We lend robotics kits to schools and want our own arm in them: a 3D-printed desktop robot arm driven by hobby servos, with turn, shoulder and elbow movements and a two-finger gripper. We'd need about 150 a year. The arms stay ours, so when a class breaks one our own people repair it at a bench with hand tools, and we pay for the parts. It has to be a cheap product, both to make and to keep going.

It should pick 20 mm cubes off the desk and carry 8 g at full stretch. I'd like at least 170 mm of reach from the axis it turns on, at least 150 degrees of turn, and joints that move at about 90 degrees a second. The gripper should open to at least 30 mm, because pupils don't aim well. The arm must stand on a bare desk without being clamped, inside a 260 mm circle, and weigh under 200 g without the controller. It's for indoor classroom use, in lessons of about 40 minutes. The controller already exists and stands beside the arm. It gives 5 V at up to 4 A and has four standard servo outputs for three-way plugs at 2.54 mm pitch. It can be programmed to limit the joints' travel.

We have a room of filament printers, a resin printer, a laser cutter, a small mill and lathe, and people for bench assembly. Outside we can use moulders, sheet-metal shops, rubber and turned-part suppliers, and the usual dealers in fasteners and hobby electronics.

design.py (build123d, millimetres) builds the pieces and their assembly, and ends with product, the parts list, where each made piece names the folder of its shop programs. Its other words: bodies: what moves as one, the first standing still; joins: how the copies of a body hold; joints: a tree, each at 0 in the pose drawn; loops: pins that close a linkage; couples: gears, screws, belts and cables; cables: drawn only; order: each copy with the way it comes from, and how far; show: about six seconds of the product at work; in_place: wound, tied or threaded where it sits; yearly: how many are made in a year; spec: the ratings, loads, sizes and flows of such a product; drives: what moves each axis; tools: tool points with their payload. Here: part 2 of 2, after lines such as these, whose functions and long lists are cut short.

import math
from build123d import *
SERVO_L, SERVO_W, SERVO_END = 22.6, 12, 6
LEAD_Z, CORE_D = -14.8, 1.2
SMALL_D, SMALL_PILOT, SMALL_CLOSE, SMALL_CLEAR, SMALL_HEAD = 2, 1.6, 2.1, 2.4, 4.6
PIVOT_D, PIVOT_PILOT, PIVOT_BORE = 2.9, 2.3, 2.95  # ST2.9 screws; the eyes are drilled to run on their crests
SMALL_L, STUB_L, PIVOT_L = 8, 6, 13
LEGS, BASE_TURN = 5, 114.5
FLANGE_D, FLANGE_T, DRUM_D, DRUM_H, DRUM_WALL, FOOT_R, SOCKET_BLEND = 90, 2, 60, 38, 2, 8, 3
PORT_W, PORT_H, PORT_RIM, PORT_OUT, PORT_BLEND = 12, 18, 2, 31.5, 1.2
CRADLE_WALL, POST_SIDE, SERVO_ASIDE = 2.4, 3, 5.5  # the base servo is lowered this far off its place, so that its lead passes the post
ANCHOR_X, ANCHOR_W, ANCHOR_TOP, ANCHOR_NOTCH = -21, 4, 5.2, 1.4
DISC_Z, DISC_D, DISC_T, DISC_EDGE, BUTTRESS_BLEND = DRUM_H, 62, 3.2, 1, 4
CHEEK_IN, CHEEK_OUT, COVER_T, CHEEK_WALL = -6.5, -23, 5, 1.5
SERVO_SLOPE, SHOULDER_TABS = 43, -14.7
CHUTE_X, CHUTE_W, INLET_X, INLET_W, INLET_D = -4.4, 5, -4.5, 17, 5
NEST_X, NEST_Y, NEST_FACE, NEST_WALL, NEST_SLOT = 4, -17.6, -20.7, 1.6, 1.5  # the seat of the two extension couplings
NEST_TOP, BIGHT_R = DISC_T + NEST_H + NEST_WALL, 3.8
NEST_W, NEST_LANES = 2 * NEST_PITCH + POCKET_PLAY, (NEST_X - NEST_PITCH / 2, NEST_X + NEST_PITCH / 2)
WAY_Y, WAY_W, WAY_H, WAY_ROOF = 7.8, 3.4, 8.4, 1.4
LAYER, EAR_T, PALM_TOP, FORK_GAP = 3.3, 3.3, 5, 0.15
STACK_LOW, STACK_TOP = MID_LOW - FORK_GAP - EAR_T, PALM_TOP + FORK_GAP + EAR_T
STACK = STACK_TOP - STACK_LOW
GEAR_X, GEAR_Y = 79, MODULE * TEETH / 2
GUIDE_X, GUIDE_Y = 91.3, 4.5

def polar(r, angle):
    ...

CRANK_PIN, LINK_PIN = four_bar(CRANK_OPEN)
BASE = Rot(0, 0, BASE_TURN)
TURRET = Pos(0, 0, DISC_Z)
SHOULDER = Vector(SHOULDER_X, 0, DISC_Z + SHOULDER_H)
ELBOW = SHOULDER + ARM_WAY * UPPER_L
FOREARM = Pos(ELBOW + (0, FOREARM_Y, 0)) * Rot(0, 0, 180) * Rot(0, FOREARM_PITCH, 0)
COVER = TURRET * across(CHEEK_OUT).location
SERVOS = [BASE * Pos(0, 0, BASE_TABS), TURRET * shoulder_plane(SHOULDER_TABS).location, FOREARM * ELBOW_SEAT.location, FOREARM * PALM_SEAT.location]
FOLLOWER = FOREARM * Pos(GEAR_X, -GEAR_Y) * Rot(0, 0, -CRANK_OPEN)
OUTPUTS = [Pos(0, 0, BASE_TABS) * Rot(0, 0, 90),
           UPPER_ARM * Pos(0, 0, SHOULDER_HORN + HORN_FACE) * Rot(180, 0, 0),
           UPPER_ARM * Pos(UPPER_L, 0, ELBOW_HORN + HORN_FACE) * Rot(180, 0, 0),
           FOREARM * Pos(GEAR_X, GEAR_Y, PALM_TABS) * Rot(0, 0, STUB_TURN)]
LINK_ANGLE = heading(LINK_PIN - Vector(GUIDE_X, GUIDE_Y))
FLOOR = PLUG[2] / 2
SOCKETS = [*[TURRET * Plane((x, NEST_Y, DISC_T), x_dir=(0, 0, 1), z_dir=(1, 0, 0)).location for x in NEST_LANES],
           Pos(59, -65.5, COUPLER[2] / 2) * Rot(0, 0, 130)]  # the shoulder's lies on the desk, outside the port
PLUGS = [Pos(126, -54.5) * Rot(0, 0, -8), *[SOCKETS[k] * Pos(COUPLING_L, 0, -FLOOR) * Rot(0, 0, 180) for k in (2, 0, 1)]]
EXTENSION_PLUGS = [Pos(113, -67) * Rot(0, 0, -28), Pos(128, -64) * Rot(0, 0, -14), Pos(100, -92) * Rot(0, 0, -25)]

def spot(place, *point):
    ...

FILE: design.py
def way(place, *direction):
    return spot(place, *direction) - place.position


def listed(v):
    return [round(c, 3) for c in v]


def on(body, place, *points):
    """Stations of a lead on one body; three more numbers twist the ribbon so that it lies across that way."""
    return [(body, spot(place, *p[:3]), way(place, *p[3:]) if p[3:] else None) for p in points]


def lead(body, start, stations, end_body, plug):
    """A flat lead from a servo or a socket to its plug: ground, supply and signal side by side."""
    stations = on(body, start, (0, 0, 0, 0, 1, 0)) + stations + on(end_body, plug, (0, 0, FLOOR, 0, 1, 0))
    steps = [(b[1] - a[1]).normalized() for a, b in zip(stations, stations[1:])]
    ways = [way(start, -1, 0, 0), *[(a + b).normalized() for a, b in zip(steps, steps[1:])], way(plug, 1, 0, 0)]
    cores, side = [[], [], []], stations[0][2]
    for (body, point, twist), along in zip(stations, ways):
        side = side if twist is None else math.copysign(1, twist.dot(side)) * twist
        side = (side - along * side.dot(along)).normalized()
        for k, core in enumerate(cores):
            core.append([body, listed(point + side * (k - 1) * CORE_D), listed(along)])
    return [{"d": CORE_D, "finish": colour + " plastic", "through": core} for colour, core in zip(CORES, cores)]


def past_the_servo(lane):
    """Three leads lie one over another behind the cover, along the shoulder servo's side."""
    y, gap = CHEEK_OUT + 2.6, 1.5 * lane
    return on("turret", SERVOS[1], (7, -8.8 - gap, y - SHOULDER_TABS, 0, 0, 1), (18, -8.6 - gap, y - SHOULDER_TABS))


def bight(x, y, z, angles):
    """A lead turns back inside the upright, on a little over three times its thickness."""
    return on("turret", TURRET, *[(x + polar(BIGHT_R, angle).X, y, z + polar(BIGHT_R, angle).Y, 0, 1, 0) for angle in angles])


def round_the_cradle(lane, x):
    """Under the disc three leads hang in a loop for the base's turn."""
    gap = 1.5 * lane
    return (on("turret", TURRET, (x, NEST_Y, -1, 0, 1, 0), (x - 2, NEST_Y + 0.5, -7), (-9 + 2 * gap, -15.5, -14 - gap))
            + on("base", WORLD, (-18 + gap, -9, 19 - gap / 2), (-17.5 + gap / 2, -9, 10.5 + gap / 2)) + on("base", BASE, (-8, 14.5, 7.6 + gap), (-13.5, 9, 7.5 + gap), (-15.6, 3, 7.4 + gap)))


def out_of_the_port(layer, aside):
    """The four leads lie one on another under the cable tie, and fan out beyond it."""
    z = ANCHOR_TOP + (layer + 0.5) * CORE_D
    return on("base", BASE, (ANCHOR_X + 1.5, 0, z, 0, 1, 0), (ANCHOR_X - 1.5, 0, z), (-DRUM_D / 2 + 3, 0, z), (-PORT_OUT - 3, aside, z + 0.3 * layer - 1))


def printed(name, colour):
    return {"folder": name.lower().replace(" ", "_"), "material": "PLA", "finish": colour + " plastic"}


def copies(name, *numbers):
    return [f"{name}-{k}" for k in numbers]


def put(names, place, direction, travel):
    return {"put": names, "from": listed(way(place, *direction)), "travel": travel}


def hinge(name, parent, child, point, axis, **more):
    return {"name": name, "type": "hinge", "on": parent, "moves": child, "at": listed(point), "axis": listed(axis), **more}


WORLD, X, Z, UNDER = Location(), (1, 0, 0), (0, 0, 1), (0, 0, -1)
PALM_UP = way(FOREARM, *Z)
WHITE, YELLOW, GREY, CORES = "#e6ebf2", "#d8d022", "#8a909e", ("#3a2018", "#b8401c", "#e0b030")
SERVO = "SG90 9 g micro servo, 4.8 to 6 V, 0.18 N m, 0.7 A stall"
STALL, SPEED = 0.18, 500  # from the catalogue, at no load; the controller asks about 90 degrees a second, with ramps of 0.3 s
SIDES = (("near", 1, 1), ("far", -1, 2))
OUTLETS = [place * Pos(-SERVO_END, 0, LEAD_Z) for place in SERVOS]
EXTENSION = "servo extension lead, 200 long, 3 x 26 AWG, 5 V DC, 3 A"
GRIP_POINT = spot(FOREARM, CRANK_PIN.X + 32, 0, STACK_LOW + STACK / 2)
product = {
    "name": "Printed servo robot arm",
    "yearly": 150,
    "pieces": {
        **{name: printed(name, WHITE) for name in ("Base", "Forearm")},
        **{name: printed(name, YELLOW) for name in ("Leg", "Turret", "Shoulder cover", "Upper arm", "Finger")},
        **{name: printed(name, GREY) for name in ("Driven crank", "Follower crank", "Guide link")},
        "Servo case": {"bought": SERVO, "finish": "#141c50 plastic", "grams": 8.7},
        "Servo output": {"bought": SERVO, "finish": "white plastic", "material": "acetal (POM)", "grams": 0.3},
        # the horns come with the servos, 32 long. At the bench their arms are snipped square at a hole, and one hole in each is drilled out;
        # the seats follow the supplied taper and leave the cut ends free, so nothing is filed. That bench work has no program
        "Horn": {"bought": "servo horn, 21 teeth, double arm, trimmed to 22", "finish": "white plastic", "material": "PA6", "grams": 0.3},
        "Gripper horn": {"bought": "servo horn, 21 teeth, double arm, trimmed to 14", "finish": "white plastic", "material": "PA6", "grams": 0.2},
        **{name: {"bought": f"TAPPING {SMALL_D}x{SMALL_L}"} for name in ("Tab screw", "Cover screw")},
        **{name: {"bought": f"TAPPING {SMALL_D}x{STUB_L}"} for name in ("Centre screw", "Horn screw")},
        "Pivot screw": {"bought": f"TAPPING {PIVOT_D}x{PIVOT_L}"},
        "Plug": {"bought": "servo plug for 5 V DC supply and pulse, 3 way, 2.54 pitch, keyed, 3 A", "finish": "black plastic", "grams": 0.4},
        "Extension socket": {"bought": f"socket of a {EXTENSION}", "finish": "black plastic", "grams": 0.7},
        "Extension plug": {"bought": f"plug of a {EXTENSION}", "finish": "black plastic", "grams": 0.4},
        "Cable tie": {"bought": "cable tie 2.5 x 100", "finish": "black plastic", "material": "PA6", "grams": 0.1},
    },
    "bodies": {
        "base": ["Base-1"],
        "turret": ["Turret-1", "Shoulder cover-1", "Servo output-1", "Horn-1", "Centre screw-1", "Servo case-2", *copies("Tab screw", 3, 4), *copies("Cover screw", 1, 2),
                   *copies("Horn screw", 4, 5), *copies("Plug", 3, 4), *copies("Extension socket", 1, 2)],
        "upper arm": ["Upper arm-1", *copies("Servo output", 2, 3), *copies("Horn", 2, 3), *copies("Centre screw", 2, 3), *copies("Horn screw", 6, 7, 8, 9)],
        "forearm": ["Forearm-1", *copies("Servo case", 3, 4), *copies("Tab screw", 5, 6, 7, 8)],
        "near crank": ["Driven crank-1", "Servo output-4", "Gripper horn-1", *copies("Horn screw", 1, 2, 3)],
        "far crank": ["Follower crank-1", "Pivot screw-7"],
        **{f"{side} finger": [f"Finger-{k}", f"Pivot screw-{3 * k - 2}"] for side, _, k in SIDES},
        **{f"{side} link": [f"Guide link-{k}", *copies("Pivot screw", 3 * k - 1, 3 * k)] for side, _, k in SIDES},
    },
    "joins": [[f"Leg-{k + 1}", "Base-1", how] for k in range(LEGS) for how in ("snap", "press")] + [["Cable tie-1", "Base-1", "tie"]],
    # The ranges are the controller's limits; they leave 5 degrees or more of each servo's 180 at either end for the horn's place on its spline.
    # It also holds elbow <= 64 - 1.7 x shoulder, which keeps the gripper off the turret, the drum, the legs and the table.
    # The jaws meet at grip 50, tips first; the 4 degrees beyond take up the play of pivots and teeth (1 degree, 2.6 on the thinnest screws) and squeeze.
    "joints": [
        hinge("base yaw", "base", "turret", (0, 0, DISC_Z), Z, range=[-85, 85]),
        hinge("shoulder", "turret", "upper arm", SHOULDER, (0, -1, 0), range=[-70, 70]),
        hinge("elbow", "upper arm", "forearm", ELBOW, (0, -1, 0), range=[-95, 50]),
        hinge("grip", "forearm", "near crank", spot(FOREARM, GEAR_X, GEAR_Y, PALM_TOP), -PALM_UP, range=[-10, 54]),
        hinge("follower", "forearm", "far crank", spot(FOREARM, GEAR_X, -GEAR_Y, PALM_TOP), -PALM_UP),
        *[hinge(f"{side} knuckle", f"{side} crank", f"{side} finger", spot(FOREARM, CRANK_PIN.X, sign * CRANK_PIN.Y, PALM_TOP), PALM_UP) for side, sign, _ in SIDES],
        *[hinge(f"{side} guide", "forearm", f"{side} link", spot(FOREARM, GUIDE_X, sign * GUIDE_Y, PALM_TOP), PALM_UP) for side, sign, _ in SIDES],
    ],
    "loops": [{"between": [f"{side} link", f"{side} finger"], "at": listed(spot(FOREARM, LINK_PIN.X, sign * LINK_PIN.Y, PALM_TOP)), "axis": listed(PALM_UP)} for side, sign, _ in SIDES],
    "couples": [{"follows": "follower", "drive": "grip", "ratio": -1, "between": ["Follower crank-1", "Driven crank-1"]}],
    # an SG90 has only a stall torque in its catalogue; half of it is taken as its rating
    "drives": [{"joint": joint, "by": [f"Servo case-{k}", f"Servo output-{k}"], "rated": STALL / 2, "peak": STALL, "speed": SPEED, "brake": False}
               for k, joint in enumerate(("base yaw", "shoulder", "elbow", "grip"), 1)],
    "tools": [{"on": "Forearm-1", "at": listed(GRIP_POINT), "payload_kg": 0.008}],
    # One rail: 5 V, 4 A, from the short-circuit-proof adapter of the controller, which stands apart; its switch in that rail is the stop.
    # Four plugs take the rail and one 50 Hz pulse output each: Plug-1 to the base servo, Extension plug-3,
    # through its socket and Plug-2 outside the port, to the shoulder's, and Extension plug-1 and -2,
    # through their sockets and Plug-3 and -4 in the upright, to the elbow's and the gripper's.
    # Brown is ground, red 5 V, orange the pulse; 26 AWG cores for 0.7 A at stall. Each servo holds its own driver and
    # its potentiometer. There is no brake, fan or other sensor.
    # The servos' leads are 250 long with their plugs; the elbow's spare length is folded beside the nest.
    # That of the base's, the shoulder's and the third extension (90, 20 and 120) lies outside the port and is left out
    "cables": [
        *lead("base", OUTLETS[0], on("base", BASE, (-11, 0, 12.2), (-15.5, 0, 10.5)) + out_of_the_port(3, -2.5)
              + on("base", WORLD, (35, -36, 10.5), (61, -41, 14), (81, -43.5, 15), (105, -51, 7)), "base", PLUGS[0]),
        *lead("turret", OUTLETS[1], on("turret", SERVOS[1], (-8.5, 0, -13.9), (-10, 0, -11.6), (-10.1, -0.9, -8.2), (-9.1, -3.3, -6.2), (-6.7, -7, -5.7), (-2.5, -8.2, -5.7, 0, 0, 1))
              + past_the_servo(-1) + on("turret", TURRET, (0, -21.5, 42), (-1.7, -22.6, 34), (-4.6, -22.6, 26), (-6, -22, 17, 2, 1, 0), (-5, -20, 8, 2, -1, 0))
              + round_the_cradle(-1, CHUTE_X) + out_of_the_port(0, -1.5) + on("base", WORLD, (23, -37.5, 3), (33, -42, 1.6)), "base", PLUGS[1]),
        *lead("forearm", OUTLETS[2], on("forearm", FOREARM, (-9.5, 18, 0.5), (-12, 14.5, 0.5), (-13.5, 10, -3), (-9, 8.5, -10.5), (3, 8.5, -14.5))
              + on("turret", WORLD, (-30, -19, 123), (-22, -14, 118.5), (-23, -5, 118), (-33, -4, 116), (-34.5, -11, 114), (-27.5, -19, 117.2), (-17, -20.4, 111.5, 0, 1, 0))
              + past_the_servo(0) + on("turret", TURRET, (1.6, -21.5, 42), (-0.3, -22.6, 34), (-3, -22.2, 27), (-3.2, -16.5, 17)) + bight(-7.2, -13, 8.4, range(0, -181, -45))
              + on("turret", TURRET, (-9.5, -14.5, 16), (-6.4, NEST_Y + 0.4, 24)) + bight(NEST_LANES[0] - BIGHT_R, NEST_Y, NEST_TOP + 0.4, range(180, -1, -45)), "turret", PLUGS[2]),
        *lead("forearm", OUTLETS[3], on("forearm", FOREARM, (86, 16.5, -16), (81, 20.5, -9), (68, 17.5, -4), (57, 12.5, -0.5, 0, 0, 1), (48, WAY_Y, 0), (30, WAY_Y - 0.2, 0),
                                        (24, 8.2, 0.4), (20.3, 11.6, 3.4), (14.5, 23, 13), (5.5, 32, 16), (0, 35, 8))
              + on("turret", WORLD, (-27, -27.5, 126), (-17, -20.4, 114, 0, 1, 0))
              + past_the_servo(1) + on("turret", TURRET, (4.5, -19.5, 42), (NEST_LANES[1], NEST_Y, 34), (NEST_LANES[1], NEST_Y, NEST_TOP)), "turret", PLUGS[3]),
        *lead("turret", SOCKETS[0], round_the_cradle(0, NEST_LANES[0]) + out_of_the_port(1, -2.5)
              + on("base", WORLD, (40, -40, 2.6), (72, -53, 1.5), (95, -59.5, 3.7)), "base", EXTENSION_PLUGS[0]),
        *lead("turret", SOCKETS[1], round_the_cradle(1, NEST_LANES[1]) + out_of_the_port(2, -2.5)
              + on("base", WORLD, (40, -40, 4.1), (72, -53, 3), (95, -59.5, 5.2)), "base", EXTENSION_PLUGS[1]),
        *lead("base", SOCKETS[2], on("base", WORLD, (76, -81, 1.2)), "base", EXTENSION_PLUGS[2]),
    ],
    "order": [
        {"put": ["Base-1"]},
        *[put([f"Leg-{k + 1}"], BASE * Rot(0, 0, k * 360 / LEGS), X, 45) for k in range(LEGS)],
        # the base servo is lowered beside its cradle, and slid in with its lead under the hook
        {"put": ["Servo case-1", "Servo output-1"], "path": [listed(way(BASE, 0, -SERVO_ASIDE, 0)), [0, 0, DRUM_H]]},
        put(copies("Tab screw", 1, 2), WORLD, Z, 25),
        {"group": "turret", "steps": [
            {"put": ["Turret-1"]},
            put(["Horn-1"], WORLD, UNDER, 10),
            put(copies("Horn screw", 4, 5), WORLD, UNDER, 10),
        ]},
        put(["@turret"], WORLD, Z, 15),
        put(["Centre screw-1"], WORLD, Z, 15),
        put(["Servo case-2", "Servo output-2"], SERVOS[1], UNDER, 30),
        put(copies("Tab screw", 3, 4), SERVOS[1], UNDER, 25),
        {"group": "upper arm", "steps": [
            {"put": ["Upper arm-1"]},
            put(copies("Horn", 2, 3), OUTPUTS[1], UNDER, 10),
            put(copies("Horn screw", 6, 7, 8, 9), OUTPUTS[1], UNDER, 12),
        ]},
        put(["@upper arm"], OUTPUTS[1], Z, 15),
        put(["Centre screw-2"], OUTPUTS[1], Z, 25),
        {"group": "forearm", "steps": [
            {"put": ["Forearm-1"]},
            put(["Servo case-4", "Servo output-4"], SERVOS[3], UNDER, 25),
            put(copies("Tab screw", 7, 8), SERVOS[3], UNDER, 25),
            put(["Servo case-3", "Servo output-3"], SERVOS[2], UNDER, 25),
            put(copies("Tab screw", 5, 6), SERVOS[2], UNDER, 25),
            put(["Follower crank-1"], FOLLOWER, X, 25),
            put(["Pivot screw-7"], FOREARM, Z, 15),
            put(["Gripper horn-1"], FOREARM, Z, 10),
            put(["Horn screw-1"], FOREARM, Z, 10),
            put(["Driven crank-1"], FOREARM, Z, 12),
            put(copies("Horn screw", 2, 3), FOREARM, Z, 10),
            *[put([f"Guide link-{k}"], FOREARM * Rot(0, 0, sign * LINK_ANGLE / 2), X, 15) for _, sign, k in SIDES],
            put(copies("Pivot screw", 3, 6), FOREARM, Z, 15),
            *[put([f"Finger-{k}"], FOREARM * Rot(0, 0, sign * LINK_ANGLE), X, 20) for _, sign, k in SIDES],
            put(copies("Pivot screw", 1, 2, 4, 5), FOREARM, Z, 15),
        ]},
        put(["@forearm"], OUTPUTS[2], UNDER, 25),
        put(["Centre screw-3"], OUTPUTS[2], Z, 25),
        # each plug comes crimped on its lead and is threaded with it, the gripper's before the elbow servo goes in. Those of the shoulder servo and the
        # first two extensions go down the chute, come out at the open floor and are passed through the port from there; only their last move is listed
        *[put([name], WORLD, Z, 10) for name in ("Plug-1", *copies("Extension plug", 1, 2, 3))],
        *[step for k, (place, name, side) in enumerate(zip(SOCKETS, copies("Plug", 3, 4, 2), (COVER, COVER, WORLD)), 1) for step in (
            {"group": f"coupling {k}", "steps": [{"put": [f"Extension socket-{k}"]}, put([name], place, X, 12)]},
            put([f"@coupling {k}"], side, Z, 20))],
        {"put": ["Cable tie-1"], "in_place": "tied"},  # from below, once the loop's slack has been tried at both ends of the base's turn
        put(["Shoulder cover-1"], COVER, Z, 20),
        put(copies("Cover screw", 1, 2), COVER, Z, 15),
    ],
    "show": [
        {"move": {"base yaw": 36, "shoulder": 48, "elbow": -18, "grip": -10}, "seconds": 1},
        {"move": {"grip": 45}, "seconds": 0.7},
        {"move": {"shoulder": -25, "elbow": -40}, "seconds": 1},
        {"move": {"base yaw": -85}, "seconds": 1.4},
        {"move": {"shoulder": 41, "elbow": -6}, "seconds": 1},
        {"move": {"grip": 10}, "seconds": 0.5},
        {"move": {"shoulder": 0, "elbow": 0}, "seconds": 0.6},
        {"move": {"base yaw": 0, "grip": 0}, "seconds": 1},
    ],
    "spec": {"grams": 162,
             "volts": 5, "watts": 14,
             "loads": [{"joint": joint, "newton_metres": STALL} for joint in ("base yaw", "shoulder", "elbow")]},
}
